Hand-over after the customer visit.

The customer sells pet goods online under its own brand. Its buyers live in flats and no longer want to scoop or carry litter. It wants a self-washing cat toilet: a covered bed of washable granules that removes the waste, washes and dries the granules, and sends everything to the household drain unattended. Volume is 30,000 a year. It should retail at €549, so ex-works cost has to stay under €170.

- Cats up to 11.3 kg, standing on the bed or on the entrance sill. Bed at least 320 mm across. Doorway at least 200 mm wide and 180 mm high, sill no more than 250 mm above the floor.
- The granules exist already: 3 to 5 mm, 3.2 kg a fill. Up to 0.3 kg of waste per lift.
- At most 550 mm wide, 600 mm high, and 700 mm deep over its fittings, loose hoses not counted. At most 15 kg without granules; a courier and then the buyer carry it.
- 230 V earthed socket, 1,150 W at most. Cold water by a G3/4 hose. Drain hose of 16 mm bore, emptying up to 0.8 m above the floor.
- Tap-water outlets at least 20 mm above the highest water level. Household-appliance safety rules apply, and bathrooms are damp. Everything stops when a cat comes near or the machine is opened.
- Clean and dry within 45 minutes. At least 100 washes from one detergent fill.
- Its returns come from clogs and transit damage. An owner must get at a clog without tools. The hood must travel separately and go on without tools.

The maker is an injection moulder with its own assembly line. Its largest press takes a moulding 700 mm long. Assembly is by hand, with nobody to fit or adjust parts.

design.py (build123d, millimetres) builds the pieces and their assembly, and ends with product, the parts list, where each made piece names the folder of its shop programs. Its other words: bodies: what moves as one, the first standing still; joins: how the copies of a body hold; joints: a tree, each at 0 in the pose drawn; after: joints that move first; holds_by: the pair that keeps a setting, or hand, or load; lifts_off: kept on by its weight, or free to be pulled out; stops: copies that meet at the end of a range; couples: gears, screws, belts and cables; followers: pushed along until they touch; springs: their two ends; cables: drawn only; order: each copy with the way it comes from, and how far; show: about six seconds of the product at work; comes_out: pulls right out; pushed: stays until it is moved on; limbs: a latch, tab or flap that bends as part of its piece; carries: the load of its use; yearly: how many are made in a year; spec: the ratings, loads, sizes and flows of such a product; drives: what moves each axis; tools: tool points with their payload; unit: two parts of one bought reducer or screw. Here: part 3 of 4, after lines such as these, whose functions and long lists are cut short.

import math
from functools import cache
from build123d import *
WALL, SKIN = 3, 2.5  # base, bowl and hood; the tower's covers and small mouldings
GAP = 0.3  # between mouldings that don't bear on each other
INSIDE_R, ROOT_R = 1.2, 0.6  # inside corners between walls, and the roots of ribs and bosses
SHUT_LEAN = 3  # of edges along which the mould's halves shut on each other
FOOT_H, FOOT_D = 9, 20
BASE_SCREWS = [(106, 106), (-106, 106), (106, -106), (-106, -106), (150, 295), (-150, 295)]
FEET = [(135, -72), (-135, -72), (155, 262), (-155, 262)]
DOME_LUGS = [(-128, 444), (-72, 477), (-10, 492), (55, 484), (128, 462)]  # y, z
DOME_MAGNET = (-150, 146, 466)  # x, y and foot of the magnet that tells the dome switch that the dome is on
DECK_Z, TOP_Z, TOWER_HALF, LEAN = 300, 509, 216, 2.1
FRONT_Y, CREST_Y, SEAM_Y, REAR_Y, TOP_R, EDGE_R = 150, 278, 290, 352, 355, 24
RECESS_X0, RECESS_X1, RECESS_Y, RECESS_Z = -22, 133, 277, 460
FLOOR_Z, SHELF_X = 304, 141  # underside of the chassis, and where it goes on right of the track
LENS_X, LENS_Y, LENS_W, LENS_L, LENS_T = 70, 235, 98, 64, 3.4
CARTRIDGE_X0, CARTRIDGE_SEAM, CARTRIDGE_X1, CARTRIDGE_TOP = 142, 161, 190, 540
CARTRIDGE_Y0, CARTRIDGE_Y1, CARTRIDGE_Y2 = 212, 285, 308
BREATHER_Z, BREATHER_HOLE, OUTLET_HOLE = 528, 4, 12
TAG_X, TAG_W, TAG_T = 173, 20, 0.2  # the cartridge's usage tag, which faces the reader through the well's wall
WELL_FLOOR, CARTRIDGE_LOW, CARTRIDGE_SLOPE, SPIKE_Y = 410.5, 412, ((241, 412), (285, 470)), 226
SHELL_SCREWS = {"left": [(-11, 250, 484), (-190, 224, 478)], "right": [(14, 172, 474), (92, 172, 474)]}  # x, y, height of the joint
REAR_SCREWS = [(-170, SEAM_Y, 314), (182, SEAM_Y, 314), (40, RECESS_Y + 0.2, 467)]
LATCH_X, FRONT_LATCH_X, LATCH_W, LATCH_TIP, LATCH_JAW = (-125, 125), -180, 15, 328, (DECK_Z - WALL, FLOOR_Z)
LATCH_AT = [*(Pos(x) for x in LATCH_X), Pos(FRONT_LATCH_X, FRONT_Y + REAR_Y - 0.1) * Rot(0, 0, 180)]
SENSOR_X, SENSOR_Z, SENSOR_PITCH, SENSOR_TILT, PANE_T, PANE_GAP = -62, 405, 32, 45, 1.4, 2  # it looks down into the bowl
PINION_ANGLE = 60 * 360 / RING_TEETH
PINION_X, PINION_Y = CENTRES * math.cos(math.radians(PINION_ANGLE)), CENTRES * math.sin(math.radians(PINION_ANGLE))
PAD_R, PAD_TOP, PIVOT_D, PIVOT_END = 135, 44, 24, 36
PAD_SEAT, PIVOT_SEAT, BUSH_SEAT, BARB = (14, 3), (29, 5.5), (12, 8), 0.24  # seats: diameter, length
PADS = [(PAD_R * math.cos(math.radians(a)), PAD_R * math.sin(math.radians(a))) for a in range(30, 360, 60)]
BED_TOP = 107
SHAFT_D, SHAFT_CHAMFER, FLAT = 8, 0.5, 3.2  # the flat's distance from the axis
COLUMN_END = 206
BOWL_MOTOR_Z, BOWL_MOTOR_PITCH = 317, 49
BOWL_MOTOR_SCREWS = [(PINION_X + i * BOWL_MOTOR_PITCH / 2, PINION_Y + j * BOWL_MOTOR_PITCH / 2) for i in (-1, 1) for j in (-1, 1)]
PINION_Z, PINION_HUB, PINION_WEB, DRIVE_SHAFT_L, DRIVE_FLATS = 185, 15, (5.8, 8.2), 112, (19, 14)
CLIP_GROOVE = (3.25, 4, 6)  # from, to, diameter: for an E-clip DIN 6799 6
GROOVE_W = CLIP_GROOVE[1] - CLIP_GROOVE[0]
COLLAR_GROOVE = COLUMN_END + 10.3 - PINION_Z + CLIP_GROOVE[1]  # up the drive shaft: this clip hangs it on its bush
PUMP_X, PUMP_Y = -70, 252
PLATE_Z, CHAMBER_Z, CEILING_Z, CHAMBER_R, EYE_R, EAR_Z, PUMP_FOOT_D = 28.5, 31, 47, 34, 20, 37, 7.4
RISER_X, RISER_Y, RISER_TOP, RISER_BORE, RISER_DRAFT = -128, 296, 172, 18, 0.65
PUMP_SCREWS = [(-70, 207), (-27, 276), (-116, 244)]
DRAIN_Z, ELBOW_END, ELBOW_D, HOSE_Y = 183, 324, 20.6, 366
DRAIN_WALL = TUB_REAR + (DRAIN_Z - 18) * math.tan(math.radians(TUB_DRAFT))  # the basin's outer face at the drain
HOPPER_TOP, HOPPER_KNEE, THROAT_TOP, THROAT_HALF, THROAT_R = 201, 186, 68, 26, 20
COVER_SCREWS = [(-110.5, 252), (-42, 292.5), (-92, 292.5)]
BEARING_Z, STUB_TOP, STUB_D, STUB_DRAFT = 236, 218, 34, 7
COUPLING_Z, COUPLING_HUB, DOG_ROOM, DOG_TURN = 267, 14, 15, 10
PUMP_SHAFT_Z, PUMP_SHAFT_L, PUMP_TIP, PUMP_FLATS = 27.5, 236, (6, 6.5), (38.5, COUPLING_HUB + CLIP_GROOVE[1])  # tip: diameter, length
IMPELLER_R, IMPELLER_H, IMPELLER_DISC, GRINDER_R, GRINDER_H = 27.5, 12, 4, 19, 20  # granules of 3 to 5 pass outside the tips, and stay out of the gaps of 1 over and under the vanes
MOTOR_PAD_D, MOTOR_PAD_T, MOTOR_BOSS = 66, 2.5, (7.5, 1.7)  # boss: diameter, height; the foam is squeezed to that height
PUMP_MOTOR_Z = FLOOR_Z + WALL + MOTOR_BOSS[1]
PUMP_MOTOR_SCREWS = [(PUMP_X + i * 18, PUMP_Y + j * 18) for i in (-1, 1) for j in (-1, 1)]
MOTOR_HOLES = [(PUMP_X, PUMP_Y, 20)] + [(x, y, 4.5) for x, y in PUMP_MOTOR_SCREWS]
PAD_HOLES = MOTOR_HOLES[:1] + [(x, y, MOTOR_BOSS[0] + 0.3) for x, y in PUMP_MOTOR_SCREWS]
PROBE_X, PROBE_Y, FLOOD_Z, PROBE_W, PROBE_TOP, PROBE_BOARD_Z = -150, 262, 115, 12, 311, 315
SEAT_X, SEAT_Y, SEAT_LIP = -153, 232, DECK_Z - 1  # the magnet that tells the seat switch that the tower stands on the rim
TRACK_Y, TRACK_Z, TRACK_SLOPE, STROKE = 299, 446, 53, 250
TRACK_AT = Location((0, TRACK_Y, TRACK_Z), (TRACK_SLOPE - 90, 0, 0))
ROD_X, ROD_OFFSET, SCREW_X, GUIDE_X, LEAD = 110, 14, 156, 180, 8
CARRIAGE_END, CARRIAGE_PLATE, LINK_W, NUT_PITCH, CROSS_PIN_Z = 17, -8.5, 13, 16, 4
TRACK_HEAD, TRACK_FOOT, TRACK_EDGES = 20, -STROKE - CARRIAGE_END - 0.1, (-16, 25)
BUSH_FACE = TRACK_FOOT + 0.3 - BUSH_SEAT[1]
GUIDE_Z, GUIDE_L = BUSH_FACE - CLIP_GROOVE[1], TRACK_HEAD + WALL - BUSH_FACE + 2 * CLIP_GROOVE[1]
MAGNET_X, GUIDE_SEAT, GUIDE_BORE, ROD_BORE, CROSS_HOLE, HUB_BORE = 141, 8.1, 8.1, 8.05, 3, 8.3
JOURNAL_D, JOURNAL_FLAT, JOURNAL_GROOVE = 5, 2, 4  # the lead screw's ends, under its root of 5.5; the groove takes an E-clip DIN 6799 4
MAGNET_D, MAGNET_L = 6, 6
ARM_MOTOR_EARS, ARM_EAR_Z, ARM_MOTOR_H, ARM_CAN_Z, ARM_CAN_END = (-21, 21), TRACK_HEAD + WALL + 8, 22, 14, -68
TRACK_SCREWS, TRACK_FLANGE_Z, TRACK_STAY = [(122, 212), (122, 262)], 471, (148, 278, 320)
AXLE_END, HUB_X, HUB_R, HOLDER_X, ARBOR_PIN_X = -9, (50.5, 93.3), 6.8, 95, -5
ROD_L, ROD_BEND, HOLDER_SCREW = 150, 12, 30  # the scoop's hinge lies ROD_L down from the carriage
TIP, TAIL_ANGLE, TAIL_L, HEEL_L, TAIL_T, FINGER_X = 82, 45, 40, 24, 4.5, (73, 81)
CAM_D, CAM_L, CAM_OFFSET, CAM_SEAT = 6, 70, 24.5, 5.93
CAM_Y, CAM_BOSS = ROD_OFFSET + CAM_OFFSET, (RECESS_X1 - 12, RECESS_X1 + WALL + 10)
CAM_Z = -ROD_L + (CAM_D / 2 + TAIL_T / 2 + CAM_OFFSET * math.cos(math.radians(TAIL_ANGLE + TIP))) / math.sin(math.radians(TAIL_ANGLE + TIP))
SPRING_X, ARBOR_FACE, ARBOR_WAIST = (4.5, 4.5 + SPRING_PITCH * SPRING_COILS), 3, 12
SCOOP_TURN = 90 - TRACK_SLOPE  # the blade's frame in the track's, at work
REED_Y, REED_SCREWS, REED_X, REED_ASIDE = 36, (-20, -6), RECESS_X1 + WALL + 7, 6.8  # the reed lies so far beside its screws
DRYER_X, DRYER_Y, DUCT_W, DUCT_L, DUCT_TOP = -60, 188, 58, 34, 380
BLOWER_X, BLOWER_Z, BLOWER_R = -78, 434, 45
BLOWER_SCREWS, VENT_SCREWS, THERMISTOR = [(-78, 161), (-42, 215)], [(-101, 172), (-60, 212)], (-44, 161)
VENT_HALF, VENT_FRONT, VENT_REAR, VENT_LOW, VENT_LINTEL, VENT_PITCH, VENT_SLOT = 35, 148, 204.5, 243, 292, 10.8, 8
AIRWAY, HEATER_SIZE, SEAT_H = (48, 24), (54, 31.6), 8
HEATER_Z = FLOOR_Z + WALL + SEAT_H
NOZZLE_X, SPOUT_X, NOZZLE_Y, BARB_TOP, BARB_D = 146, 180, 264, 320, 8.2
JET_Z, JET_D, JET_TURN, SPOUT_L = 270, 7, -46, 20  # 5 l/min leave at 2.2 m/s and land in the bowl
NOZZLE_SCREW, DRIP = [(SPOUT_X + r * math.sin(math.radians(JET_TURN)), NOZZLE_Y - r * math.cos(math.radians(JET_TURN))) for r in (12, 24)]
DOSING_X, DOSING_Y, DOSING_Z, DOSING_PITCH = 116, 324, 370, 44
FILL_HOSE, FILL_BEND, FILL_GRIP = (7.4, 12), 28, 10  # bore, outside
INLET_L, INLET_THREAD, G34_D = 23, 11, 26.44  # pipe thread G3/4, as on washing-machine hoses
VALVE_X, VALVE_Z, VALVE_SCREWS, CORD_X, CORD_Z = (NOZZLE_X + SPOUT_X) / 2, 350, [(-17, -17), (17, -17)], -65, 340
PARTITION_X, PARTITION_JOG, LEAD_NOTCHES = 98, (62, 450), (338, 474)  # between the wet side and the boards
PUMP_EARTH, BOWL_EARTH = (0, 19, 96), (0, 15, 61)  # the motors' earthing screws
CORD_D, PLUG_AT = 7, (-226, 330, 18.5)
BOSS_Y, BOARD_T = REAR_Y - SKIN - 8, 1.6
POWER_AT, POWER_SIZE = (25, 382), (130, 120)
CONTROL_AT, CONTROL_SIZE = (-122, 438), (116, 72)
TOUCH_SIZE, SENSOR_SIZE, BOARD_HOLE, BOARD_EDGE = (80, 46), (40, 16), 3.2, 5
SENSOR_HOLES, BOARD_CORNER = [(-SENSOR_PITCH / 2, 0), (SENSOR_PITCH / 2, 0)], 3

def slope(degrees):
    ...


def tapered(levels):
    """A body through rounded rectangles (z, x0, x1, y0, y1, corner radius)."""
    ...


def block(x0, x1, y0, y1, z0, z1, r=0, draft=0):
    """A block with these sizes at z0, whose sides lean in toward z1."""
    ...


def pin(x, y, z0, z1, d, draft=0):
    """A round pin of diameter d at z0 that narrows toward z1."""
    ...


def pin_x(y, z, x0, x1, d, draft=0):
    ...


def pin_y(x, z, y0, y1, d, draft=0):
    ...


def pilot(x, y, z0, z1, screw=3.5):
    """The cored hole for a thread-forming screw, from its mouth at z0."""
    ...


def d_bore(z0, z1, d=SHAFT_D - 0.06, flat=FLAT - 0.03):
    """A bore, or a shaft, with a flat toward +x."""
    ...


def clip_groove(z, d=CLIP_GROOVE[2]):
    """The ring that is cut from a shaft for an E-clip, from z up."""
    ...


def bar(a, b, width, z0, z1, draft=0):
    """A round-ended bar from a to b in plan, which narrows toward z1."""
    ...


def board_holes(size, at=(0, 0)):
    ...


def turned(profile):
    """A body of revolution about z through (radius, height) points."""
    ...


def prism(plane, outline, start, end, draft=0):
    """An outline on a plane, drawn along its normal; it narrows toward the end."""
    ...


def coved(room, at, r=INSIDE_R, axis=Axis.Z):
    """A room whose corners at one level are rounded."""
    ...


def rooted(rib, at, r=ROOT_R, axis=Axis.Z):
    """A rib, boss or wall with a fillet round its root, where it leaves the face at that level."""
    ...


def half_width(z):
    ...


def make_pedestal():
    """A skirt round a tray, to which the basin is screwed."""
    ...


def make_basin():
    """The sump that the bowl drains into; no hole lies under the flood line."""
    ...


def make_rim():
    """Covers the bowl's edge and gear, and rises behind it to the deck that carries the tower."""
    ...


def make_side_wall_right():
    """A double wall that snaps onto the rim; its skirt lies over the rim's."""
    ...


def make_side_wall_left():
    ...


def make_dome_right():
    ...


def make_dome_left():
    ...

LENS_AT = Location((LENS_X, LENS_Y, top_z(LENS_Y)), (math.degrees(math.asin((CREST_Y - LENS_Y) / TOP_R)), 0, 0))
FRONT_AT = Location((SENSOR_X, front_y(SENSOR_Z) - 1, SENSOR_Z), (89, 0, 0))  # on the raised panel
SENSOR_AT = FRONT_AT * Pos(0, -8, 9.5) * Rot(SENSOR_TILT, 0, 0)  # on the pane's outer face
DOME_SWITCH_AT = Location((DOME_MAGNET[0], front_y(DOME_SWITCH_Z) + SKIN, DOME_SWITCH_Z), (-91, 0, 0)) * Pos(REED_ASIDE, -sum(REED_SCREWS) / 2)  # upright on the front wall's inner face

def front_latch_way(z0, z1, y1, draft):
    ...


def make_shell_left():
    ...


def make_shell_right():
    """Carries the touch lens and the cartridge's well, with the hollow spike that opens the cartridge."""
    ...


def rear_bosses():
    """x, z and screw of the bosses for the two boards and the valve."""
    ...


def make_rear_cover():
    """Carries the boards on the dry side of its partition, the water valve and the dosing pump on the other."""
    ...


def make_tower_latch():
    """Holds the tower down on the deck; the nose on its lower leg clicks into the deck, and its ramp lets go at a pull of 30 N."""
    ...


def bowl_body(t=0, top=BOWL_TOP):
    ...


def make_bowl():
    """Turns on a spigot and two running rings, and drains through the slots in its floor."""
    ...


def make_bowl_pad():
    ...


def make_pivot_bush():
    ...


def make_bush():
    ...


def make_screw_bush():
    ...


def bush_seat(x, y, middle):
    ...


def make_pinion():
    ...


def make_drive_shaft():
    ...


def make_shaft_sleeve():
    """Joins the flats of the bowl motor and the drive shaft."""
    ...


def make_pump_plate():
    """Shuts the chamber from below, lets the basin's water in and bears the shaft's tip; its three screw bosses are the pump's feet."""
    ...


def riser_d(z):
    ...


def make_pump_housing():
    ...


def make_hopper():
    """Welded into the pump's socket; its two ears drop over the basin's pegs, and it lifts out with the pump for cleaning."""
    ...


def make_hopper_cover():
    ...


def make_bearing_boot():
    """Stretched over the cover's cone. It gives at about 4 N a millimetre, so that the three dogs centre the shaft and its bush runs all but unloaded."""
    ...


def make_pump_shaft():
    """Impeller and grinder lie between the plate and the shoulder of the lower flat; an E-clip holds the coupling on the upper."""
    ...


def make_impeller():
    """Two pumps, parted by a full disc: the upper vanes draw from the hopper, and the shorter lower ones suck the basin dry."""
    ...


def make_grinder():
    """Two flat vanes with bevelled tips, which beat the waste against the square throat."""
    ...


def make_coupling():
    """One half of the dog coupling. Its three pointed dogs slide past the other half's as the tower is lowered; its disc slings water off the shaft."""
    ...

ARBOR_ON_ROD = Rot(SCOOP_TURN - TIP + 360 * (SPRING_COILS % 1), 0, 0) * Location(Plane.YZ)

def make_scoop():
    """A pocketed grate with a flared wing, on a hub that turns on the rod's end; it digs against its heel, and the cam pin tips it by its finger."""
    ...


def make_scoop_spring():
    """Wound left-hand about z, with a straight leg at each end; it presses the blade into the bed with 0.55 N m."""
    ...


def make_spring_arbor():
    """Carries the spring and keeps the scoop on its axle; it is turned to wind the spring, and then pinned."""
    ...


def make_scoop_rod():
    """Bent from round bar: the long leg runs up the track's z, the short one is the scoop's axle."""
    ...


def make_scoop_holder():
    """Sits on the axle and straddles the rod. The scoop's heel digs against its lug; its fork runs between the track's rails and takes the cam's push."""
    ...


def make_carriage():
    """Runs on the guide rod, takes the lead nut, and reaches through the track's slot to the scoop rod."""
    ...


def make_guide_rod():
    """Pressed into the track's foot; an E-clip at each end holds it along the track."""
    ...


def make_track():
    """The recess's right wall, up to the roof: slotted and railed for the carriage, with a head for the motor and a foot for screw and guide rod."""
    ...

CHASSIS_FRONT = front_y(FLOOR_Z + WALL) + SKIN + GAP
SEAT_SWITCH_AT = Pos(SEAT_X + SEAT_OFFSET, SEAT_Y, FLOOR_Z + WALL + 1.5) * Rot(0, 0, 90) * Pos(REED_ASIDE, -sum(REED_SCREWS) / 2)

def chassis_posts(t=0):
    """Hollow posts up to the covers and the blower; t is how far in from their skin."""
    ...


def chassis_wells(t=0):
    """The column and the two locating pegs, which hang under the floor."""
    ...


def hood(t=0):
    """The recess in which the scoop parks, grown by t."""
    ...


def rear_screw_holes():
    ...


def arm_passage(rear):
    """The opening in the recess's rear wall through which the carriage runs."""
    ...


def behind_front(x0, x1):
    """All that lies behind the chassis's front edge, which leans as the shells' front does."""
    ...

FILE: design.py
def make_chassis():
    edge, top, front, roof = half_width(FLOOR_Z + WALL) - SKIN - GAP, FLOOR_Z + WALL, CHASSIS_FRONT, RECESS_Z + WALL
    plan = [(-edge, front + 1), (1 - edge, front), (RECESS_X0, front), (RECESS_X0, RECESS_Y - 3), (PARTITION_X, RECESS_Y - 3), (PARTITION_X, RECESS_Y + 4), (SHELF_X, RECESS_Y + 4), (SHELF_X, 240), (edge, 240), (edge, SEAM_Y), (-edge, SEAM_Y)]
    with BuildPart() as chassis:
        add(hood(WALL) & behind_front(-60, RECESS_X1 - GAP))
        add(arm_passage(SEAM_Y), mode=Mode.SUBTRACT)
        add([prism(Plane.XY, plan, FLOOR_Z, top), rooted(hood(WALL), top, INSIDE_R) & behind_front(-60, PARTITION_X)])
        add((coved(hood(), RECESS_Z, INSIDE_R) & block(-60, RECESS_X1, 100, SEAM_Y, 290, 470)), mode=Mode.SUBTRACT)
        # ribs on which it stands, the collar of the air outlet, and the pad that the front latch grips
        ribs = [(-edge, edge, SEAM_Y - 2.4, SEAM_Y), (-edge, 2.4 - edge, front + 1, SEAM_Y - 1), (edge - 2.4, edge, 240, SEAM_Y - 1), (1 - edge, -150, front, front + 2.4), (FRONT_LATCH_X - 10, FRONT_LATCH_X + 10, front, front + 16)]
        collar = lambda t: block(DRYER_X - VENT_HALF + t, DRYER_X + VENT_HALF - t, front + t, VENT_REAR - t, FLOOR_Z + 1, DECK_Z - t, 4 - t, -1 if t else 1)
        rings = [pin(x, y, FLOOR_Z + 1, DECK_Z, d, 1) - pin(x, y, DECK_Z - 1, FLOOR_Z + 2, d - 4, 1) for x, y, d in ((PUMP_X, PUMP_Y, 66), (PINION_X, PINION_Y, 58))]
        for rib in [*(block(*sizes, FLOOR_Z + 1, DECK_Z, 0, 1) for sizes in ribs), collar(0) - collar(2.4), *rings]:
            add(rooted(rib, FLOOR_Z) & prism(Plane.XY, plan, DECK_Z - 1, top))
        # a wall from the recess up to the roof, which keeps the damp from the boards
        upstand = block(PARTITION_JOG[0] - 3, RECESS_X1 - GAP, RECESS_Y - SKIN, RECESS_Y + 0.1, RECESS_Z + 1, TOP_Z - WALL - 0.2, 0, 0.6)
        add(rooted(upstand, roof, INSIDE_R) & block(0, RECESS_X1 - GAP, RECESS_Y - 10, RECESS_Y + 0.1, RECESS_Z, TOP_Z))
        add(block(DRYER_X - AIRWAY[0] / 2, DRYER_X + AIRWAY[0] / 2, DRYER_Y - AIRWAY[1] / 2, DRYER_Y + AIRWAY[1] / 2, top + 1, DECK_Z - 1, 1, 1), mode=Mode.SUBTRACT)
        add([pin(x, y, top - 1, PUMP_MOTOR_Z, MOTOR_BOSS[0], 1) for x, y in PUMP_MOTOR_SCREWS])  # the pump motor's feet
        add(front_latch_way(FLOOR_Z, top + 1, front + 13.6, -1), mode=Mode.SUBTRACT)
        add([block(DRYER_X + i * (DUCT_W / 2 - 1.1) - 0.8, DRYER_X + i * (DUCT_W / 2 - 1.1) + 0.8, DRYER_Y - 13, DRYER_Y + 13, top - 1, top + 2.5) for i in (-1, 1)])
        add([rooted(post, top if post.center().Z < RECESS_Z else roof) for post in chassis_posts()] + [rooted(well, FLOOR_Z, INSIDE_R) for well in chassis_wells()])
        hollows = [coved(post, post.bounding_box().max.Z, ROOT_R) for post in chassis_posts(SKIN)] + [coved(well, well.bounding_box().min.Z, ROOT_R) for well in chassis_wells(SKIN)]
        add(hollows, mode=Mode.SUBTRACT)
        add(rooted(pin(PINION_X, PINION_Y, COLUMN_END + 1, COLUMN_END + 8, 16.4, 1), COLUMN_END + SKIN))
        add([pin(x, y, z - 4, z + 1, 3.8) for side in SHELL_SCREWS.values() for x, y, z in side] + bush_seat(PINION_X, PINION_Y, COLUMN_END + 4), mode=Mode.SUBTRACT)
        # bosses: x, y, root, end, floor of the hole, screw
        bosses = [(x, y, top - 1, BOWL_MOTOR_Z, FLOOR_Z + 1.5, 3.5) for x, y in BOWL_MOTOR_SCREWS] + [(x, y, DUCT_TOP - 13, DUCT_TOP, DUCT_TOP - 13, 3.5) for x, y in BLOWER_SCREWS]
        bosses += [(x, y, RECESS_Z + 2, TRACK_FLANGE_Z, RECESS_Z, 3.5) for x, y in TRACK_SCREWS] + [(PROBE_X + i * SENSOR_PITCH / 2, PROBE_Y, top - 1, PROBE_BOARD_Z, FLOOR_Z + 1.5, 2.9) for i in (-1, 1)]
        for x, y, root, end, depth, screw in bosses:
            add(rooted(pin(x, y, root, end, 2 * screw + 0.3, 1), root + 1))
            add(pilot(x, y, end, depth, screw), mode=Mode.SUBTRACT)
        for x, y in VENT_SCREWS:
            add([rooted(pin(x, y, FLOOR_Z + 1, DECK_Z, 7.2, 1), FLOOR_Z), rooted(pin(x, y, top - 1, DECK_Z + 14, 7.2, 1), top)])
            add(pilot(x, y, DECK_Z, DECK_Z + 12), mode=Mode.SUBTRACT)
        for y in REED_SCREWS:
            add([pin(0, y, -3, end, 6.2, 1).moved(SEAT_SWITCH_AT) for end in (0, -8)])
            add(pilot(0, y, 0, -9, 2.9).moved(SEAT_SWITCH_AT), mode=Mode.SUBTRACT)
        for x, y, z in REAR_SCREWS:
            under = FLOOR_Z if z < RECESS_Z else RECESS_Z
            add([pin_y(x, z, y - 13, y, 7), tapered([(under + 1, x - 3.7, x + 3.7, y - 13, y, 0), (z, x - 3.5, x + 3.5, y - 13, y, 0)])])
            add(block(x - 1.4, x + 1.4, y - 11, y - 3, under - 0.5, z - 3.4, 0, 1), mode=Mode.SUBTRACT)
        add(rear_screw_holes(), mode=Mode.SUBTRACT)
        x, y, z = TRACK_STAY
        add(rooted(block(x, x + WALL, y - 6.5, y + 8, top - 1, z + 5, 0, 0.5), top, INSIDE_R))
        add(bar((y, z), (y, z + 12), 3.8, x - 1, x + 5).moved(Location(Plane.YZ)), mode=Mode.SUBTRACT)
        with BuildSketch(Plane.XY.offset(FLOOR_Z)):
            for x, y, d in [*MOTOR_HOLES, (SPOUT_X, NOZZLE_Y, BARB_D + 0.2), (*DRIP, 4.6), (*NOZZLE_SCREW, 3.8), (*THERMISTOR, 7)]:
                with Locations((x, y)):
                    Circle(d / 2)
            with Locations((PROBE_X, PROBE_Y)):
                Rectangle(PROBE_W + 2, WALL + 2)
            SlotCenterPoint((SHELF_X, NOZZLE_Y), (NOZZLE_X, NOZZLE_Y), BARB_D + 0.2)
        extrude(amount=PUMP_MOTOR_Z - FLOOR_Z, mode=Mode.SUBTRACT)
    return chassis.part


def duct_body(t=0):
    return block(DRYER_X - DUCT_W / 2 - t, DRYER_X + DUCT_W / 2 + t, DRYER_Y - DUCT_L / 2 - t, DRYER_Y + DUCT_L / 2 + t, FLOOR_Z + WALL + (t - SKIN) / 2, DUCT_TOP - SKIN + t, 2 + t, 0.8)


HEATER_LEAD = (DRYER_X - 18, HEATER_Z + 4)


def lead_notch():
    """The heater's leads leave by this notch in the duct's rear wall."""
    (x, z), r, low = HEATER_LEAD, 3, FLOOR_Z
    flare = (z - low) * slope(SHUT_LEAN)
    with BuildPart() as body:
        with BuildSketch(Plane.XZ.offset(-DRYER_Y - 25)):
            with BuildLine():
                arch = ThreePointArc((x + r, z), (x, z + r), (x - r, z))
                Polyline(arch @ 1, (x - r - flare, low), (x + r + flare, low), arch @ 0)
            make_face()
        extrude(amount=15)
    return body.part


def make_heater_duct():
    """Clamped between the floor and the blower, with the heater captive in it."""
    with BuildPart() as duct:
        add(duct_body(SKIN))
        add([duct_body(), block(DRYER_X - 25, DRYER_X + 25, DRYER_Y - 13, DRYER_Y + 13, DUCT_TOP - 4, DUCT_TOP + 1, 2)], mode=Mode.SUBTRACT)
        add([block(DRYER_X + i * (HEATER_SIZE[0] / 2 + 1.5) - 1.4, DRYER_X + i * (HEATER_SIZE[0] / 2 + 1.5) + 1.4, DRYER_Y - 1.3, DRYER_Y + 1.3, DUCT_TOP - 1, HEATER_Z + 10, 0, 0.5) for i in (-1, 1)])  # ribs centre the heater
        add(lead_notch(), mode=Mode.SUBTRACT)
    return duct.part


def make_heater_seat():
    """Lies in the foot of the duct and keeps the heater's hot end off the chassis."""
    (w, l), (a, b) = HEATER_SIZE, AIRWAY
    with BuildPart() as frame:
        add(block(-w / 2, w / 2, -l / 2, l / 2, 0, SEAT_H, 2, 0.7))
        add(block(-a / 2 - 0.2, a / 2 + 0.2, -b / 2 - 0.2, b / 2 + 0.2, -1, SEAT_H + 1, 1, 0.7), mode=Mode.SUBTRACT)
    return frame.part


def vent_body(t=0):
    with BuildPart() as body:
        add(block(DRYER_X - VENT_HALF + t, DRYER_X + VENT_HALF - t, VENT_FRONT + t, VENT_REAR - t, DECK_Z + t, VENT_LOW - 5, 0 if t else 4, 1))
        add(prism(Plane.YZ, [(140, VENT_LOW - 8 + 1.35 * t), (210, VENT_LOW + 52 + 1.35 * t), (210, 220), (140, 220)], -100, -20), mode=Mode.SUBTRACT)
        if t:
            fillet([e for e in body.edges() if e.center().Z < DECK_Z], 1.5)
    return body.part


def vent_slots():
    return [block(x - VENT_SLOT / 2, x + VENT_SLOT / 2, VENT_FRONT - 3, VENT_FRONT + 4.4, VENT_LOW - 5, VENT_LINTEL, 0, 0.6) for x in (DRYER_X + (k - 2.5) * VENT_PITCH for k in range(6))]


def make_dryer_vent():
    """Turns the hot air forward and down into the bowl, through slats that keep paws out."""
    with BuildPart() as vent:
        add(vent_body())
        add([bar(hole, (DRYER_X, hole[1]) if hole[0] < DRYER_X else (DRYER_X, DRYER_Y), 9, DECK_Z - SKIN, DECK_Z) for hole in VENT_SCREWS])
        add([vent_body(SKIN)] + [pin(x, y, DECK_Z - 4, DECK_Z + 1, 3.8) for x, y in VENT_SCREWS], mode=Mode.SUBTRACT)
        add(vent_slots(), mode=Mode.SUBTRACT)
    return vent.part


def make_nozzle():
    """Water falls from it through an air gap to flush the hopper; detergent drips into the spout's jet."""
    low, top = FLOOR_Z + WALL, FLOOR_Z + WALL + SKIN
    with BuildPart() as nozzle:
        add([bar((NOZZLE_X, NOZZLE_Y), DRIP, 13, low, top), bar(DRIP, NOZZLE_SCREW, 9, low, top)])
        for x, y, d, bore in ((NOZZLE_X, NOZZLE_Y, BARB_D, 5), (*DRIP, 4.4, 2)):
            add([pin(x, y, top - 1, BARB_TOP, d, 1), pin(x, y, low + 1, low - 14, d, 1)])
            add([pin(x, y, BARB_TOP + 1, low - 15, bore + 0.25, 0.5)], mode=Mode.SUBTRACT)
        add(pin(*NOZZLE_SCREW, low - 1, top + 1, 3.8), mode=Mode.SUBTRACT)
    return nozzle.part


def spout_bores():
    """The barb's bore and the screw's hole, from above, and the outlet."""
    reach = math.dist(NOZZLE_SCREW, (SPOUT_X, NOZZLE_Y))
    return [pin(0, 0, BARB_TOP + 1, JET_Z, 5.6, 0.5), pilot(0, -reach, FLOOR_Z, FLOOR_Z - 10), pin_y(0, JET_Z, -SPOUT_L - 1, 2.6, JET_D + 0.2, 0.5)]


def make_spout():
    """Hangs under the floor and shoots the wash water toward -y, past the hopper into the bowl."""
    reach = math.dist(NOZZLE_SCREW, (SPOUT_X, NOZZLE_Y))
    with BuildPart() as spout:
        add([pin(0, 0, FLOOR_Z, BARB_TOP, BARB_D), pin(0, 0, FLOOR_Z, JET_Z, 10.6), pin_y(0, JET_Z, 5.6, -SPOUT_L, 11.4), pin(0, -reach, FLOOR_Z, FLOOR_Z - 12, 7.2)])
        add(block(-1.2, 1.2, -reach, 0, JET_Z, FLOOR_Z))
        add(spout_bores(), mode=Mode.SUBTRACT)
    return spout.part


def make_light_guide():
    """Hangs by its shoulders in the rim's deck. Light goes down one side and comes back up the other, until water wets the prism at its tip."""
    shoulder, top, half = DECK_Z - FLOOD_Z, PROBE_TOP - FLOOD_Z, PROBE_W / 2
    side = [(half, half), (half, shoulder), (half + 3, shoulder), (half + 3, shoulder + 3.5), (half, shoulder + 3.5), (half, top)]
    with BuildPart() as guide:
        with BuildSketch():
            Polygon((0, 0), *side, *[(-x, y) for x, y in side[::-1]], align=None)
        extrude(amount=WALL)
    return guide.part


def window_body(t=0):
    """The oval cup behind the pane, less t."""
    return block(t - 23.5, 23.5 - t, t - 10.5, 10.5 - t, -t, -32 - t, 8 - t, -2)


def make_sensor_window():
    """A pod on the tower's front, whose pane looks down into the bowl; it passes infrared only."""
    on_front = SENSOR_AT.inverse() * FRONT_AT
    with BuildPart() as window:
        add([window_body(), block(-27, 27, -19, 19, 0, 1.5, 12, 48).moved(on_front)] + [pin(x, y, -1, 2.6, 7.4, 8) for x, y in SENSOR_HOLES])
        add([window_body(PANE_T), block(-40, 40, -60, 60, 0, -40).moved(on_front)], mode=Mode.SUBTRACT)
        for x, y in SENSOR_HOLES:
            add(pin(x, y, -1, -PANE_T - PANE_GAP, 6, 1))
            add(pilot(x, y, -PANE_T - PANE_GAP, 1.6, 2.9), mode=Mode.SUBTRACT)
    return window.part


def make_motor_pad():
    """Keeps the basin's damp air from rising round the pump motor's shaft."""
    with BuildPart() as pad:
        with BuildSketch():
            Circle(MOTOR_PAD_D / 2)
            for x, y, d in PAD_HOLES:
                with Locations((x - PUMP_X, y - PUMP_Y)):
                    Circle(d / 2, mode=Mode.SUBTRACT)
        extrude(amount=MOTOR_PAD_T)
    return pad.part


def bare_board(size, holes):
    with BuildPart() as board:
        with BuildSketch():
            RectangleRounded(*size, BOARD_CORNER)
            for hole in holes:
                with Locations(hole):
                    Circle(BOARD_HOLE / 2, mode=Mode.SUBTRACT)
        extrude(amount=BOARD_T)
    return board.part


def make_power_board():
    return bare_board(POWER_SIZE, board_holes(POWER_SIZE))


def make_control_board():
    return bare_board(CONTROL_SIZE, board_holes(CONTROL_SIZE))


def make_touch_board():
    return bare_board(TOUCH_SIZE, [])


def make_sensor_board():
    return bare_board(SENSOR_SIZE, SENSOR_HOLES)


def make_range_board():
    return bare_board(SENSOR_SIZE, SENSOR_HOLES)


# ---------------------------------------------------------------- bought parts


def pan_screw(d, length, head, high, point=True):
    tip = [(0.1 * d, -length), (d / 2, 0.8 * d - length)] if point else [(0.39 * d, -length), (d / 2, 0.12 * d - length)]
    with BuildPart() as screw:
        add(turned([(0, -length), *tip, (d / 2, 0), (head / 2, 0), (head / 2, 0.55 * high), (0.34 * head, high), (0, high)]))
        add([block(-0.28 * head, 0.28 * head, -0.4, 0.4, high + 1, 0.4 * high).rotate(Axis.Z, a) for a in (0, 90)], mode=Mode.SUBTRACT)
    return screw.part


def ring(bore, outside, z0, z1):
    return turned([(bore / 2, z0), (outside / 2, z0), (outside / 2, z1), (bore / 2, z1)])


def dowel(d, length):
    return turned([(0, 0), (0.4 * d, 0), (d / 2, d / 10), (d / 2, length - d / 10), (0.4 * d, length), (0, length)])


def make_foot():
    return turned([(0, WALL + 4), (3, WALL + 4), (4.8, WALL), (4, WALL), (4, 0), (FOOT_D / 2, 0), (0.42 * FOOT_D, -FOOT_H), (0, -FOOT_H)])


def e_clip(groove, outside):
    mouth = 0.43 * groove
    with BuildPart() as clip:
        add(ring(groove, outside, 0, 0.7))
        add(prism(Plane.XY, [(0, -mouth), (2, -mouth), (7, 0.7 - mouth), (7, mouth - 0.7), (2, mouth), (0, mouth)], -1, 2), mode=Mode.SUBTRACT)
    return clip.part


def hexagon(across, z0, z1):
    with BuildPart() as body:
        with BuildSketch(Plane.XY.offset(z0)):
            RegularPolygon(across / 2, 6, major_radius=False)
        extrude(amount=z1 - z0)
    return body.part


def make_gland():
    with BuildPart() as gland:
        add([turned([(0, -8), (8, -8), (8, 3.5), (7.6, 3.5), (7.6, 5.5), (10.6, 5.5), (10.6, 19), (7.6, 25), (0, 25)]), hexagon(19, 0, 3.5)])
        add(pin(0, 0, -9, 26, CORD_D), mode=Mode.SUBTRACT)
    return gland.part


def make_gland_nut():
    return hexagon(22, 0, 5) - pin(0, 0, -1, 6, 16)


def make_plug():
    """CEE 7/7: pins of 4.8 mm, 19 mm apart."""
    with BuildPart() as plug:
        add(turned([(0, 0), (5, 0), (6.5, 18), (14, 28), (18.5, 42), (18.5, 60), (0, 60)]))
        add([pin(x, 0, 60, 79, 4.8) for x in (-9.5, 9.5)])
    return plug.part


def make_rivet():
    with BuildPart() as rivet:
        add(turned([(0, 1.5), (3, 1.5), (4, 0), (2, 0), (2, -5.6), (2.6, -5.7), (1.5, -9), (0, -9)]))
        add(block(-0.7, 0.7, -4, 4, -10, -1), mode=Mode.SUBTRACT)
    return rivet.part


def earth_hole(x, y, z):
    return pin(x, y, z + 1, z - 7, 4)


def make_earth_lug():
    """A toothed eye, and a crimped barrel toward +y."""
    with BuildPart() as lug:
        add([bar((0, 0), (0, 3), 8, 0, 0.8), block(-2, 2, 4, 8, 0, 0.8), pin_y(0, 2.2, 6.5, 14, 4.4)])
        add(pin(0, 0, -1, 2, 4.3), mode=Mode.SUBTRACT)
    return lug.part


def make_thermistor():
    """A steel tube in a rubber plug; its tip hangs in the dryer's outlet."""
    return turned([(0, -26), (2, -25), (2, -6), (3, -6), (4, -WALL), (3.6, -WALL), (3.6, 0), (5, 0), (5, 3), (0, 3)])


def make_bowl_motor():
    with BuildPart() as motor:
        add([block(-30, 30, -30, 30, 0, 2.5, 5), turned([(0, -3), (9, -3), (9, 0), (30, 0), (30, 24), (29, 24), (29, 58), (26, 61), (0, 61)]), block(-8, 8, 24, 36, 38, 52, 1)])
        add([pin(0, 0, -4, 22, SHAFT_D + 0.1), earth_hole(*BOWL_EARTH)] + [pin(x - PINION_X, y - PINION_Y, -1, 4, 4) for x, y in BOWL_MOTOR_SCREWS], mode=Mode.SUBTRACT)
    return motor.part


def make_bowl_motor_shaft():
    return pin(0, 0, -23, 21.9, SHAFT_D) - block(FLAT, 9, -9, 9, -24, -8)


def make_pump_motor():
    with BuildPart() as motor:
        add([turned([(0, 0), (31, 0), (31, 22), (33, 22), (33, 74), (31, 74), (31, 92), (27, 96), (11, 96), (11, 101), (0, 101)]), block(-9, 9, 24, 37, 76, 90, 1)])
        add([pin(0, 0, -1, 95, SHAFT_D + 0.1), earth_hole(*PUMP_EARTH)] + [pin(x - PUMP_X, y - PUMP_Y, -1, 10, 4) for x, y in PUMP_MOTOR_SCREWS], mode=Mode.SUBTRACT)
    return motor.part


def make_pump_rotor():
    face = COUPLING_Z + DOG_ROOM / 2 - PUMP_MOTOR_Z
    with BuildPart() as rotor:
        add(pin(0, 0, face - CLIP_GROOVE[1], 94.9, SHAFT_D))
        add([block(FLAT, 9, -9, 9, face - 9, face + COUPLING_HUB), clip_groove(face - GROOVE_W)], mode=Mode.SUBTRACT)
    return rotor.part


def make_blower():
    """Its axis is z, with the inlet toward -z and the outlet toward -y."""
    out, mouth = DRYER_X - BLOWER_X, DUCT_TOP - BLOWER_Z
    scroll = lambda t: pin(2, 0, t - 16.5, 16.5 - t, 2 * (BLOWER_R - t)) + block(out - 28.5 + t, out + 28.5 - t, mouth - t, 0, t - 16.5, 16.5 - t)
    with BuildPart() as blower:
        add([scroll(0), pin_y(out, 0, mouth, mouth + 2.5, 34)])
        add([bar((out, 0), (x - BLOWER_X, DRYER_Y - y), 10, -mouth, -mouth - 2.5).moved(Location(Plane.XZ)) for x, y in BLOWER_SCREWS])
        add([scroll(1.5), pin(0, 0, -17, -14, 58)] + [pin_y(x - BLOWER_X, DRYER_Y - y, mouth - 1, mouth + 4, 4) for x, y in BLOWER_SCREWS], mode=Mode.SUBTRACT)
        add([pin(0, 0, 15.5, 0, 26), block(-52, -41, -6, 6, -6, 6) - scroll(1.5)])
    return blower.part


def make_blower_wheel():
    with BuildPart() as wheel:
        add(turned([(0, -2), (15, -2), (15, 12), (38, 12), (38, 13.5), (13.1, 13.5), (13.1, -0.1), (0, -0.1)]))
        with BuildSketch(Plane.XY.offset(12)), PolarLocations(33.5, 24):
            Rectangle(9, 1, rotation=30)
        extrude(amount=-25)
    return wheel.part


def make_heater():
    """Wire coils between mica plates in a mica frame, with one block inside it for the two cut-outs."""
    with BuildPart() as heater:
        add(block(-HEATER_SIZE[0] / 2, HEATER_SIZE[0] / 2, -HEATER_SIZE[1] / 2, HEATER_SIZE[1] / 2, 0, DUCT_TOP - SKIN - HEATER_Z - 0.3, 1))
        add(block(-25.4, 25.4, -14.4, 14.4, -1, 80), mode=Mode.SUBTRACT)
        add([block(x - 0.5, x + 0.5, -14.5, 14.5, 4, 58) for x in (-9, 9)] + [pin_x(y, z, -25.5, 25.5, 4) for y in (-6, 4) for z in (22, 32, 42, 52)] + [block(-24, -11, 8, 14.5, 1, 13)])
    return heater.part

def make_arm_motor():
    """A flat worm gearbox with a hollow output, and the motor's can beside it."""
    ear = ARM_EAR_Z - TRACK_HEAD - WALL
    with BuildPart() as motor:
        add([block(-31, 15, -16, 16, 0, ARM_MOTOR_H, 3), pin_x(0, ARM_CAN_Z, -30, ARM_CAN_END, 27.7), bar(*[(0, y) for y in ARM_MOTOR_EARS], 9, ear, ear + SKIN)])
        add([pin(0, 0, -1, 30, 14.1)] + [pin(0, y, ear - 1, ear + 4, 3.2) for y in ARM_MOTOR_EARS], mode=Mode.SUBTRACT)
    return motor.part


def make_arm_motor_output():
    return pin(0, 0, 0, ARM_MOTOR_H + 0.5, 14) - d_bore(-1, 30, JOURNAL_D + 0.04, JOURNAL_FLAT + 0.02)


def make_lead_screw():
    """Tr8x8, drawn plain, with both ends turned down under its root; its flat lies in the gearmotor, and its clip groove just above it."""
    head, groove = TRACK_HEAD + WALL, TRACK_HEAD + WALL + ARM_MOTOR_H + 0.5
    with BuildPart() as screw:
        add([pin(0, 0, BUSH_FACE + BUSH_SEAT[1] + 1.7, head, SHAFT_D), pin(0, 0, TRACK_FOOT - 10, groove + 3, JOURNAL_D)])
        add([block(JOURNAL_FLAT, 9, -9, 9, head, 60), clip_groove(groove, JOURNAL_GROOVE)], mode=Mode.SUBTRACT)
    return screw.part


def make_lead_nut():
    with BuildPart() as nut:
        add([ring(SHAFT_D + 0.05, 22, -3.5, 0), ring(SHAFT_D + 0.05, 10.2, -1, 11.5)])
        add([pin(0, i * NUT_PITCH / 2, -4, 1, 3.4) for i in (-1, 1)], mode=Mode.SUBTRACT)
    return nut.part


def make_reed_switch():
    with BuildPart() as switch:
        add([block(-4, 4, REED_SCREWS[0] - 5, REED_SCREWS[1] + 5, 0, 2), block(-10, -3.5, REED_SCREWS[0] - 5, REED_SCREWS[1] + 5, 0, 6)])
        add([pin(0, y, -1, 3, 3.2) for y in REED_SCREWS], mode=Mode.SUBTRACT)
    return switch.part


def make_dosing_pump():
    """The roller head lies toward -z, the gearmotor toward +z, and the two ports point to -y."""
    with BuildPart() as pump:
        add([pin(0, 0, -22, 0, 32), pin(0, 0, 0, 38, 27), bar((0, -DOSING_PITCH / 2), (0, DOSING_PITCH / 2), 12, 0, SKIN)] + [pin_y(x, -11, -10, -22, 4) for x in (-8, 8)])
        add([pin(0, 0, -20, -2, 22), pin(0, 0, -3, 20, 3.1)] + [pin_y(x, -11, 0, -23, 2) for x in (-8, 8)] + [pin(0, i * DOSING_PITCH / 2, -1, 4, 3.8) for i in (-1, 1)], mode=Mode.SUBTRACT)
    return pump.part


def make_dosing_rotor():
    with BuildPart() as rotor:
        add([pin(0, 0, -5, 19.9, 3), pin(0, 0, -5, -2.1, 21.4)])
        with BuildSketch(Plane.XY.offset(-5)), PolarLocations(6.5, 3):
            Circle(4)
        extrude(amount=-14.9)
    return rotor.part


def make_valve():
    """Two valves on one G3/4 inlet, which points to -z from the flange; the two hose barbs point to +z."""
    outlets = (NOZZLE_X - VALVE_X, SPOUT_X - VALVE_X)
    with BuildPart() as valve:
        add([pin(0, 0, -INLET_L, 0, G34_D), pin(0, 0, 0, 16, 24), pin_x(0, 19, *outlets, 18), *[bar((0, 0), hole, 12, 0, SKIN) for hole in VALVE_SCREWS]])
        for x in outlets:
            with Locations((x, 0)):
                add([turned([(0, 9), (2.4, 9), (11, 18), (11, 36), (4.5, 38), (4.1, BOSS_Y - SEAM_Y), (0, BOSS_Y - SEAM_Y)]), pin_y(0, 22, 8, 18, 18), block(-13, 13, 16, 44, 8, 34, 3), block(-7, 7, 24, 36, 33, 40)])
        add([pin(0, 0, -INLET_L, -8, 19)] + [pin(x, 0, 30, 60, 5) for x in outlets] + [pin(x, y, -1, 4, 3.2) for x, y in VALVE_SCREWS], mode=Mode.SUBTRACT)
    return valve.part


def make_hose_end():
    """The supply hose's union nut and elbow; its washer lies at z = 0 and its tail points to -y."""
    with BuildPart() as end:
        add([turned([(0, -18), (7, -18), (9, -4), (16, -3), (16, INLET_THREAD - 1), (0, INLET_THREAD - 1)]), pin_y(0, -11, 0, -36, 13.6)])
        add([pin(0, 0, 0, INLET_THREAD, G34_D), pin(0, 0, 1, -14, 9), pin_y(0, -11, 0, -37, 9)], mode=Mode.SUBTRACT)
    return end.part


def make_elbow():
    """A rubber elbow, stretched over the riser and the non-return valve."""
    rise, reach = DRAIN_Z - RISER_TOP, ELBOW_END - RISER_Y
    with BuildPart() as elbow:
        add([pin(0, 0, -12, 2, 24), pin(0, 0, 0, rise + 10.5, 21), pin_y(0, rise, 0, reach, ELBOW_D)])
        add([pin(0, 0, 0, -12, riser_d(RISER_TOP) - 0.4, -RISER_DRAFT), pin(0, 0, -1, rise + 8, 15), pin_y(0, rise, 0, reach + 1, 15.4)], mode=Mode.SUBTRACT)
    return elbow.part


def make_check_valve():
    """A flap valve for hoses of 16 mm, drawn open. Its waist lies in the basin's notch, which takes a pull on the hose."""
    wall, end = DRAIN_WALL - ELBOW_END, HOSE_Y - ELBOW_END
    outside = [(7.6, -14), (8, -11), (8, 0), (14, 0), (14, wall - 4.3), (10.5, wall - 4.3), (10.5, wall + 1.8), (13, wall + 1.8), (13, wall + 4.5), (8, wall + 4.5), (8, end - 3), (7.6, end)]
    return turned([*outside, (6.3, end), (6.3, wall - 5), (12, wall - 7), (12, 2), (6.3, 2), (6.3, -14)])


def make_septum():
    """Squeezed between the spike and its seat in the cartridge."""
    return turned([(2.1, -1.5), (8, -1.5), (8, 0), (6.35, 0), (6.35, 1.95), (8, 1.95), (8, 4), (4, 4), (4, 6), (2.05, 6)])


def make_breather():
    """Lets air into the cartridge as it empties; its beak points to -z."""
    r = BREATHER_HOLE / 2 + 0.25
    return turned([(0.9, 0.8), (3.5, 0.8), (3.5, 0), (r, 0), (r, -1.95), (3.5, -1.95), (1.6, -4), (0.7, -8), (0.1, -8), (0.9, -4)])


def make_fill_hose():
    """A rubber elbow from a spigot of the valve down to the nozzle's or the spout's."""
    start = (SEAM_Y + FILL_GRIP, VALVE_Z)
    with BuildPart() as hose:
        with BuildLine(Plane.YZ):
            FilletPolyline(start, (NOZZLE_Y, VALVE_Z), (NOZZLE_Y, BARB_TOP - FILL_GRIP), radius=FILL_BEND)
        with BuildSketch(Plane.XZ.offset(-start[0])), Locations((0, VALVE_Z)):
            Circle(FILL_HOSE[1] / 2)
            Circle(FILL_HOSE[0] / 2, mode=Mode.SUBTRACT)
        sweep()
    return hose.part


def band_clamp(hose_d):
    """A spring band with its two ears toward +y, as it sits on the hose."""
    bore = hose_d - 0.4
    with BuildPart() as clamp:
        add(ring(bore, bore + 1.6, -3, 3))
        add([block(-0.4, 0.4, bore / 2 + 0.3, bore / 2 + 5, -2, 2).rotate(Axis.Z, a) for a in (-20, 20)])
    return clamp.part


def make_spring_pin():
    with BuildPart() as spring_pin:
        add(dowel(CROSS_HOLE + 0.04, 12))
        add([pin(0, 0, -1, 13, 1.8), block(-0.2, 0.2, 0, 3, -1, 13)], mode=Mode.SUBTRACT)
    return spring_pin.part


def baffle(gap):
    """Foam between a sensor's lamp and its receiver, drawn a little into what it presses on."""
    return block(-1, 1, -3.2, 3.2, 0, gap + 0.3)


def make_tag_reader():
    with BuildPart() as reader:
        add([block(-16, 16, -12, 12, 0, 1.6), block(-6, 6, 5, 11, 1.6, 6)])
    return reader.part


def make_cartridge_tag():
    return block(-TAG_W / 2, TAG_W / 2, -TAG_W / 2, TAG_W / 2, 0, TAG_T, 2)


def make_granules():
    return bowl_body(WALL + 0.02, BED_TOP)


# ---------------------------------------------------------------- assembly

UP, DOWN, RIGHT, LEFT, BACK, FRONT = [0, 0, 1], [0, 0, -1], [1, 0, 0], [-1, 0, 0], [0, 1, 0], [0, -1, 0]
UPHILL = [0, math.cos(math.radians(TRACK_SLOPE)), math.sin(math.radians(TRACK_SLOPE))]
DOWNHILL = [-v for v in UPHILL]
FLIP, TO_FRONT, TO_BACK, TO_RIGHT = Rot(180, 0, 0), Rot(90, 0, 0), Rot(-90, 0, 0), Rot(0, 90, 0)
PINION_AT = Location((PINION_X, PINION_Y, 0), (0, 0, PINION_ANGLE + 180))
PUMP_AT = Pos(PUMP_X, PUMP_Y)
ROD_AT = TRACK_AT * Pos(0, ROD_OFFSET, -ROD_L)
SCOOP_AT = ROD_AT * Rot(SCOOP_TURN - TIP, 0, 0)
ARM_MOTOR_AT = TRACK_AT * Pos(SCREW_X, 0, TRACK_HEAD + WALL)
NUT_AT = TRACK_AT * Pos(SCREW_X, 0, CARRIAGE_PLATE)
REED_AT = TRACK_AT * Pos(REED_X, REED_Y, 0) * Location(Plane.YZ)
BLOWER_AT = Pos(BLOWER_X, DRYER_Y, BLOWER_Z) * TO_FRONT
DOSING_AT = Pos(DOSING_X, DOSING_Y, DOSING_Z) * TO_FRONT
SPOUT_AT = Pos(SPOUT_X, NOZZLE_Y) * Rot(0, 0, JET_TURN)
ARBOR_AT = ROD_AT * ARBOR_ON_ROD
SPRING_AT = ARBOR_AT * Pos(0, 0, SPRING_X[0])
EARTH_AT = [PUMP_AT * Pos(0, 0, PUMP_MOTOR_Z) * Pos(*PUMP_EARTH), Pos(PINION_X, PINION_Y, BOWL_MOTOR_Z) * Pos(*BOWL_EARTH)]
VALVE_AT = Pos(VALVE_X, BOSS_Y, VALVE_Z) * TO_FRONT
FILL_CLAMP_AT = [Pos(0, NOZZLE_Y, BARB_TOP - FILL_GRIP / 2 + 1) * FLIP, Pos(0, SEAM_Y + FILL_GRIP / 2, VALVE_Z) * TO_FRONT * Rot(0, 0, -90)]
POWER_BOARD_AT = Pos(POWER_AT[0], BOSS_Y, POWER_AT[1]) * TO_FRONT
CONTROL_BOARD_AT = Pos(CONTROL_AT[0], BOSS_Y, CONTROL_AT[1]) * TO_FRONT
TOUCH_BOARD_AT = LENS_AT * Pos(0, 0, -LENS_T) * FLIP
RANGE_BOARD_AT = SENSOR_AT * Pos(0, 0, -PANE_T - PANE_GAP - BOARD_T)
LEVEL_BOARD_AT = Pos(PROBE_X, PROBE_Y, PROBE_BOARD_Z + BOARD_T) * FLIP
READER_Z = 480
READER_AT = Location((168, CARTRIDGE_Y0 - 0.4 - SKIN - (READER_Z - WELL_FLOOR + SKIN) * slope(0.6), READER_Z), (90.6, 0, 0))
TAG_AT = Pos(CARTRIDGE_SEAM, CARTRIDGE_Y0, READER_Z) * Rot(0, 0, 1) * Pos(TAG_X - CARTRIDGE_SEAM) * TO_FRONT

if __name__ == "__main__":
    screw_42, screw_35, screw_29, screw_29_long = pan_screw(4.2, 13, 8, 3.5), pan_screw(3.5, 13, 6.6, 2.9), pan_screw(2.9, 9.5, 5.5, 2.4), pan_screw(2.9, 19, 5.5, 2.4)
    screw_29_short, screw_m4, screw_m4_short = pan_screw(2.9, 6.5, 5.5, 2.4), pan_screw(4, 12, 8, 3.1, False), pan_screw(4, 6, 8, 3.1, False)
    foot, pad, bush, coupling, clip, rivet = make_foot(), make_bowl_pad(), make_bush(), make_coupling(), e_clip(CLIP_GROOVE[2], 12), make_rivet()
    latch, fill_hose, fill_clamp, lug = make_tower_latch(), make_fill_hose(), band_clamp(FILL_HOSE[1]), make_earth_lug()
    magnet, reed_switch, spring_pin = pin(0, 0, 0, MAGNET_L, MAGNET_D), make_reed_switch(), make_spring_pin()
    assembly = Compound(children=[
        Location() * make_pedestal(),  # Pedestal-1
        *[Pos(x, y, FOOT_H) * foot for x, y in FEET],  # Foot
        Location() * make_basin(),  # Basin-1
        *[Pos(x, y, FOOT_H) * FLIP * screw_42 for x, y in BASE_SCREWS],  # Base screw
        *[Pos(x, y, PAD_TOP) * pad for x, y in PADS],  # Bowl pad
        Pos(0, 0, PAD_TOP) * make_pivot_bush(),  # Pivot bush-1
        Location() * make_bowl(),  # Bowl-1
        Location() * make_granules(),  # Granules-1
        Location() * make_rim(),  # Rim-1
        Pos(SEAT_X, SEAT_Y, SEAT_LIP - MAGNET_L) * magnet,  # Seat magnet-1
        Location() * make_side_wall_right(),  # Side wall right-1
        Location() * make_side_wall_left(),  # Side wall left-1
        Location() * make_dome_right(),  # Dome right-1
        Location() * make_dome_left(),  # Dome left-1
        Pos(*DOME_MAGNET) * magnet,  # Dome magnet-1
        *[Pos(2.8, y, z) * TO_RIGHT * rivet for y, z in DOME_LUGS],  # Dome rivet
        Location() * make_pump_plate(),  # Pump plate-1
        Location() * make_pump_housing(),  # Pump housing-1
        *[Pos(x, y, EAR_Z + SKIN) * screw_35 for x, y in PUMP_SCREWS],  # Pump screw
        PUMP_AT * Pos(0, 0, PUMP_SHAFT_Z) * make_pump_shaft(),  # Pump shaft-1
        PUMP_AT * Pos(0, 0, PUMP_SHAFT_Z + PUMP_TIP[1]) * make_impeller(),  # Impeller-1
        PUMP_AT * Pos(0, 0, PUMP_SHAFT_Z + PUMP_TIP[1] + IMPELLER_H) * make_grinder(),  # Grinder-1
        Location() * make_hopper(),  # Hopper-1
        Location() * make_hopper_cover(),  # Hopper cover-1
        *[Pos(x, y, HOPPER_TOP + SKIN) * screw_35 for x, y in COVER_SCREWS],  # Cover screw
        Location() * make_bearing_boot(),  # Bearing boot-1
        PUMP_AT * Pos(0, 0, BEARING_Z) * bush,  # Bush-1
        PUMP_AT * Pos(0, 0, COUPLING_Z - DOG_ROOM / 2) * coupling,  # Coupling-1
        PUMP_AT * Pos(0, 0, COUPLING_Z + DOG_ROOM / 2) * FLIP * coupling,  # Coupling-2
        *[PUMP_AT * Pos(0, 0, z + 0.02) * clip for z in (COUPLING_Z - DOG_ROOM / 2, COUPLING_Z + DOG_ROOM / 2 - GROOVE_W)],  # Pump clip
        Pos(RISER_X, RISER_Y, RISER_TOP) * make_elbow(),  # Drain elbow-1
        Pos(RISER_X, RISER_Y, RISER_TOP - 7) * Rot(0, 0, 90) * band_clamp(24),  # Drain clamp-1
        Pos(RISER_X, ELBOW_END, DRAIN_Z) * TO_BACK * make_check_valve(),  # Non-return valve-1
        Pos(RISER_X, ELBOW_END - 6, DRAIN_Z) * TO_BACK * Rot(0, 0, 90) * band_clamp(ELBOW_D),  # Valve clamp-1
        Location() * make_chassis(),  # Chassis-1
        PUMP_AT * Pos(0, 0, FLOOR_Z + WALL) * make_motor_pad(),  # Motor pad-1
        PUMP_AT * Pos(0, 0, PUMP_MOTOR_Z) * make_pump_motor(),  # Pump motor-1
        PUMP_AT * Pos(0, 0, PUMP_MOTOR_Z) * make_pump_rotor(),  # Pump rotor-1
        *[Pos(x, y, FLOOR_Z) * FLIP * screw_m4 for x, y in PUMP_MOTOR_SCREWS],  # Pump motor screw
        Pos(PINION_X, PINION_Y, BOWL_MOTOR_Z) * make_bowl_motor(),  # Bowl motor-1
        PINION_AT * Pos(0, 0, BOWL_MOTOR_Z) * make_bowl_motor_shaft(),  # Bowl motor shaft-1
        *[Pos(x, y, BOWL_MOTOR_Z + SKIN) * screw_35 for x, y in BOWL_MOTOR_SCREWS],  # Bowl motor screw
        *[at * lug for at in EARTH_AT],  # Earth lug
        *[at * Pos(0, 0, 0.8) * screw_m4_short for at in EARTH_AT],  # Earth screw
        PINION_AT * Pos(0, 0, PINION_Z - CLIP_GROOVE[1] + DRIVE_SHAFT_L - DRIVE_FLATS[1]) * make_shaft_sleeve(),  # Shaft sleeve-1
        PINION_AT * Pos(0, 0, PINION_Z - CLIP_GROOVE[1]) * make_drive_shaft(),  # Drive shaft-1
        PINION_AT * Pos(0, 0, COLUMN_END + 8) * bush,  # Bush-2
        PINION_AT * Pos(0, 0, PINION_Z) * make_pinion(),  # Pinion-1
        Pos(PINION_X, PINION_Y, PINION_Z - 0.72) * clip,  # E-clip-1
        Pos(PINION_X, PINION_Y, PINION_Z - CLIP_GROOVE[1] + COLLAR_GROOVE + 0.02) * clip,  # Collar clip-1
        Pos(DRYER_X, DRYER_Y, FLOOR_Z + WALL) * make_heater_seat(),  # Heater seat-1
        Pos(DRYER_X, DRYER_Y, HEATER_Z) * make_heater(),  # Heater-1
        Location() * make_heater_duct(),  # Heater duct-1
        BLOWER_AT * make_blower(),  # Blower-1
        BLOWER_AT * make_blower_wheel(),  # Blower wheel-1
        *[Pos(x, y, DUCT_TOP + SKIN) * screw_35 for x, y in BLOWER_SCREWS],  # Blower screw
        Location() * make_dryer_vent(),  # Dryer vent-1
        *[Pos(x, y, DECK_Z - SKIN) * FLIP * screw_35 for x, y in VENT_SCREWS],  # Vent screw
        Pos(*THERMISTOR, FLOOR_Z + WALL) * make_thermistor(),  # Air thermistor-1
        Location() * make_nozzle(),  # Nozzle-1
        SPOUT_AT * make_spout(),  # Spout-1
        Pos(*NOZZLE_SCREW, FLOOR_Z + WALL + SKIN) * screw_35,  # Nozzle screw-1
        *[Pos(x) * fill_hose for x in (NOZZLE_X, SPOUT_X)],  # Fill hose
        *[Pos(x) * at * fill_clamp for x in (NOZZLE_X, SPOUT_X) for at in FILL_CLAMP_AT],  # Fill clamp
        Pos(PROBE_X, PROBE_Y + WALL / 2, FLOOD_Z) * TO_FRONT * make_light_guide(),  # Light guide-1
        LEVEL_BOARD_AT * make_sensor_board(),  # Sensor board-1
        LEVEL_BOARD_AT * Pos(0, 0, BOARD_T) * baffle(4),  # Level baffle-1
        *[LEVEL_BOARD_AT * Pos(x, y) * FLIP * screw_29 for x, y in SENSOR_HOLES],  # Level screw
        SEAT_SWITCH_AT * reed_switch,  # Seat switch-1
        *[SEAT_SWITCH_AT * Pos(0, y, 2) * screw_29 for y in REED_SCREWS],  # Seat screw
        TRACK_AT * make_track(),  # Track-1
        *[Pos(x, y, TRACK_FLANGE_Z + SKIN) * screw_35 for x, y in TRACK_SCREWS],  # Track screw
        Pos(TRACK_STAY[0] + WALL, *TRACK_STAY[1:]) * TO_RIGHT * screw_35,  # Track screw-3
        TRACK_AT * Pos(GUIDE_X, 0, GUIDE_Z) * make_guide_rod(),  # Guide rod-1
        *[TRACK_AT * Pos(GUIDE_X, 0, z) * Rot(0, 0, 180) * clip for z in (BUSH_FACE - 0.72, TRACK_HEAD + WALL + 0.02)],  # Guide clip
        TRACK_AT * Pos(SCREW_X, 0, BUSH_FACE) * FLIP * make_screw_bush(),  # Screw bush-1
        TRACK_AT * Pos(FINGER_X[0], CAM_Y, CAM_Z) * TO_RIGHT * dowel(CAM_D, CAM_L),  # Cam pin-1
        ARM_MOTOR_AT * make_arm_motor(),  # Arm motor-1
        ARM_MOTOR_AT * make_arm_motor_output(),  # Arm motor output-1
        *[TRACK_AT * Pos(SCREW_X, y, ARM_EAR_Z + SKIN) * screw_29 for y in ARM_MOTOR_EARS],  # Arm motor screw
        TRACK_AT * Pos(SCREW_X, 0, 0) * make_lead_screw(),  # Lead screw-1
        ARM_MOTOR_AT * Pos(0, 0, ARM_MOTOR_H + 0.52) * e_clip(JOURNAL_GROOVE, 9),  # Screw clip-1
        TRACK_AT * make_carriage(),  # Carriage-1
        NUT_AT * make_lead_nut(),  # Lead nut-1
        *[NUT_AT * Pos(0, i * NUT_PITCH / 2, -3.5) * FLIP * screw_29 for i in (-1, 1)],  # Nut screw
        TRACK_AT * Pos(MAGNET_X, ROD_OFFSET, CARRIAGE_PLATE - MAGNET_L) * magnet,  # Magnet-1
        REED_AT * reed_switch,  # Home switch-1
        *[REED_AT * Pos(0, y, 2) * screw_29 for y in REED_SCREWS],  # Switch screw
        ROD_AT * make_scoop_rod(),  # Scoop rod-1
        TRACK_AT * Pos(ROD_X - 6, ROD_OFFSET, CROSS_PIN_Z) * TO_RIGHT * spring_pin,  # Cross pin-1
        ROD_AT * make_scoop_holder(),  # Scoop holder-1
        ROD_AT * Pos(ROD_X + SHAFT_D / 2, 0, HOLDER_SCREW) * TO_RIGHT * screw_29_long,  # Holder screw-1
        ROD_AT * Pos(HOLDER_X - 1.6, 0, 0) * TO_RIGHT * ring(8.4, 16, 0, 1.6),  # Thrust washer-1
        SCOOP_AT * make_scoop(),  # Scoop-1
        SPRING_AT * make_scoop_spring(),  # Scoop spring-1
        ARBOR_AT * make_spring_arbor(),  # Spring arbor-1
        ARBOR_AT * Pos(-6, 0, ARBOR_PIN_X) * TO_RIGHT * spring_pin,  # Cross pin-2
        DOSING_AT * make_dosing_pump(),  # Dosing pump-1
        DOSING_AT * make_dosing_rotor(),  # Dosing rotor-1
        *[DOSING_AT * Pos(0, i * DOSING_PITCH / 2, SKIN) * screw_35 for i in (-1, 1)],  # Dosing screw
        Location() * make_rear_cover(),  # Rear cover-1
        *[Pos(x, y + SKIN, z) * TO_BACK * screw_35 for x, y, z in REAR_SCREWS],  # Rear screw
        *[at * latch for at in LATCH_AT],  # Tower latch
        POWER_BOARD_AT * make_power_board(),  # Power board-1
        CONTROL_BOARD_AT * make_control_board(),  # Control board-1
        *[Pos(x, BOSS_Y - BOARD_T, z) * TO_FRONT * screw_29 for x, z, _ in rear_bosses()[:8]],  # Board screw
        VALVE_AT * make_valve(),  # Water valve-1
        *[VALVE_AT * Pos(x, y, SKIN) * screw_29 for x, y in VALVE_SCREWS],  # Valve screw
        VALVE_AT * Pos(0, 0, -INLET_L) * make_hose_end(),  # Hose end-1
        Pos(CORD_X, REAR_Y, CORD_Z) * TO_BACK * make_gland(),  # Cord gland-1
        Pos(CORD_X, REAR_Y - SKIN, CORD_Z) * TO_FRONT * make_gland_nut(),  # Gland nut-1
        Pos(PLUG_AT) * TO_FRONT * make_plug(),  # Mains plug-1
        Location() * make_shell_left(),  # Shell left-1
        DOME_SWITCH_AT * reed_switch,  # Dome switch-1
        Location() * make_shell_right(),  # Shell right-1
        *[Pos(x, y, z - SKIN) * FLIP * screw_35 for side in SHELL_SCREWS.values() for x, y, z in side],  # Shell screw
        SENSOR_AT * make_sensor_window(),  # Sensor window-1
        RANGE_BOARD_AT * make_range_board(),  # Range board-1
        *[RANGE_BOARD_AT * Pos(x, y) * FLIP * screw_29_short for x, y in SENSOR_HOLES],  # Sensor screw
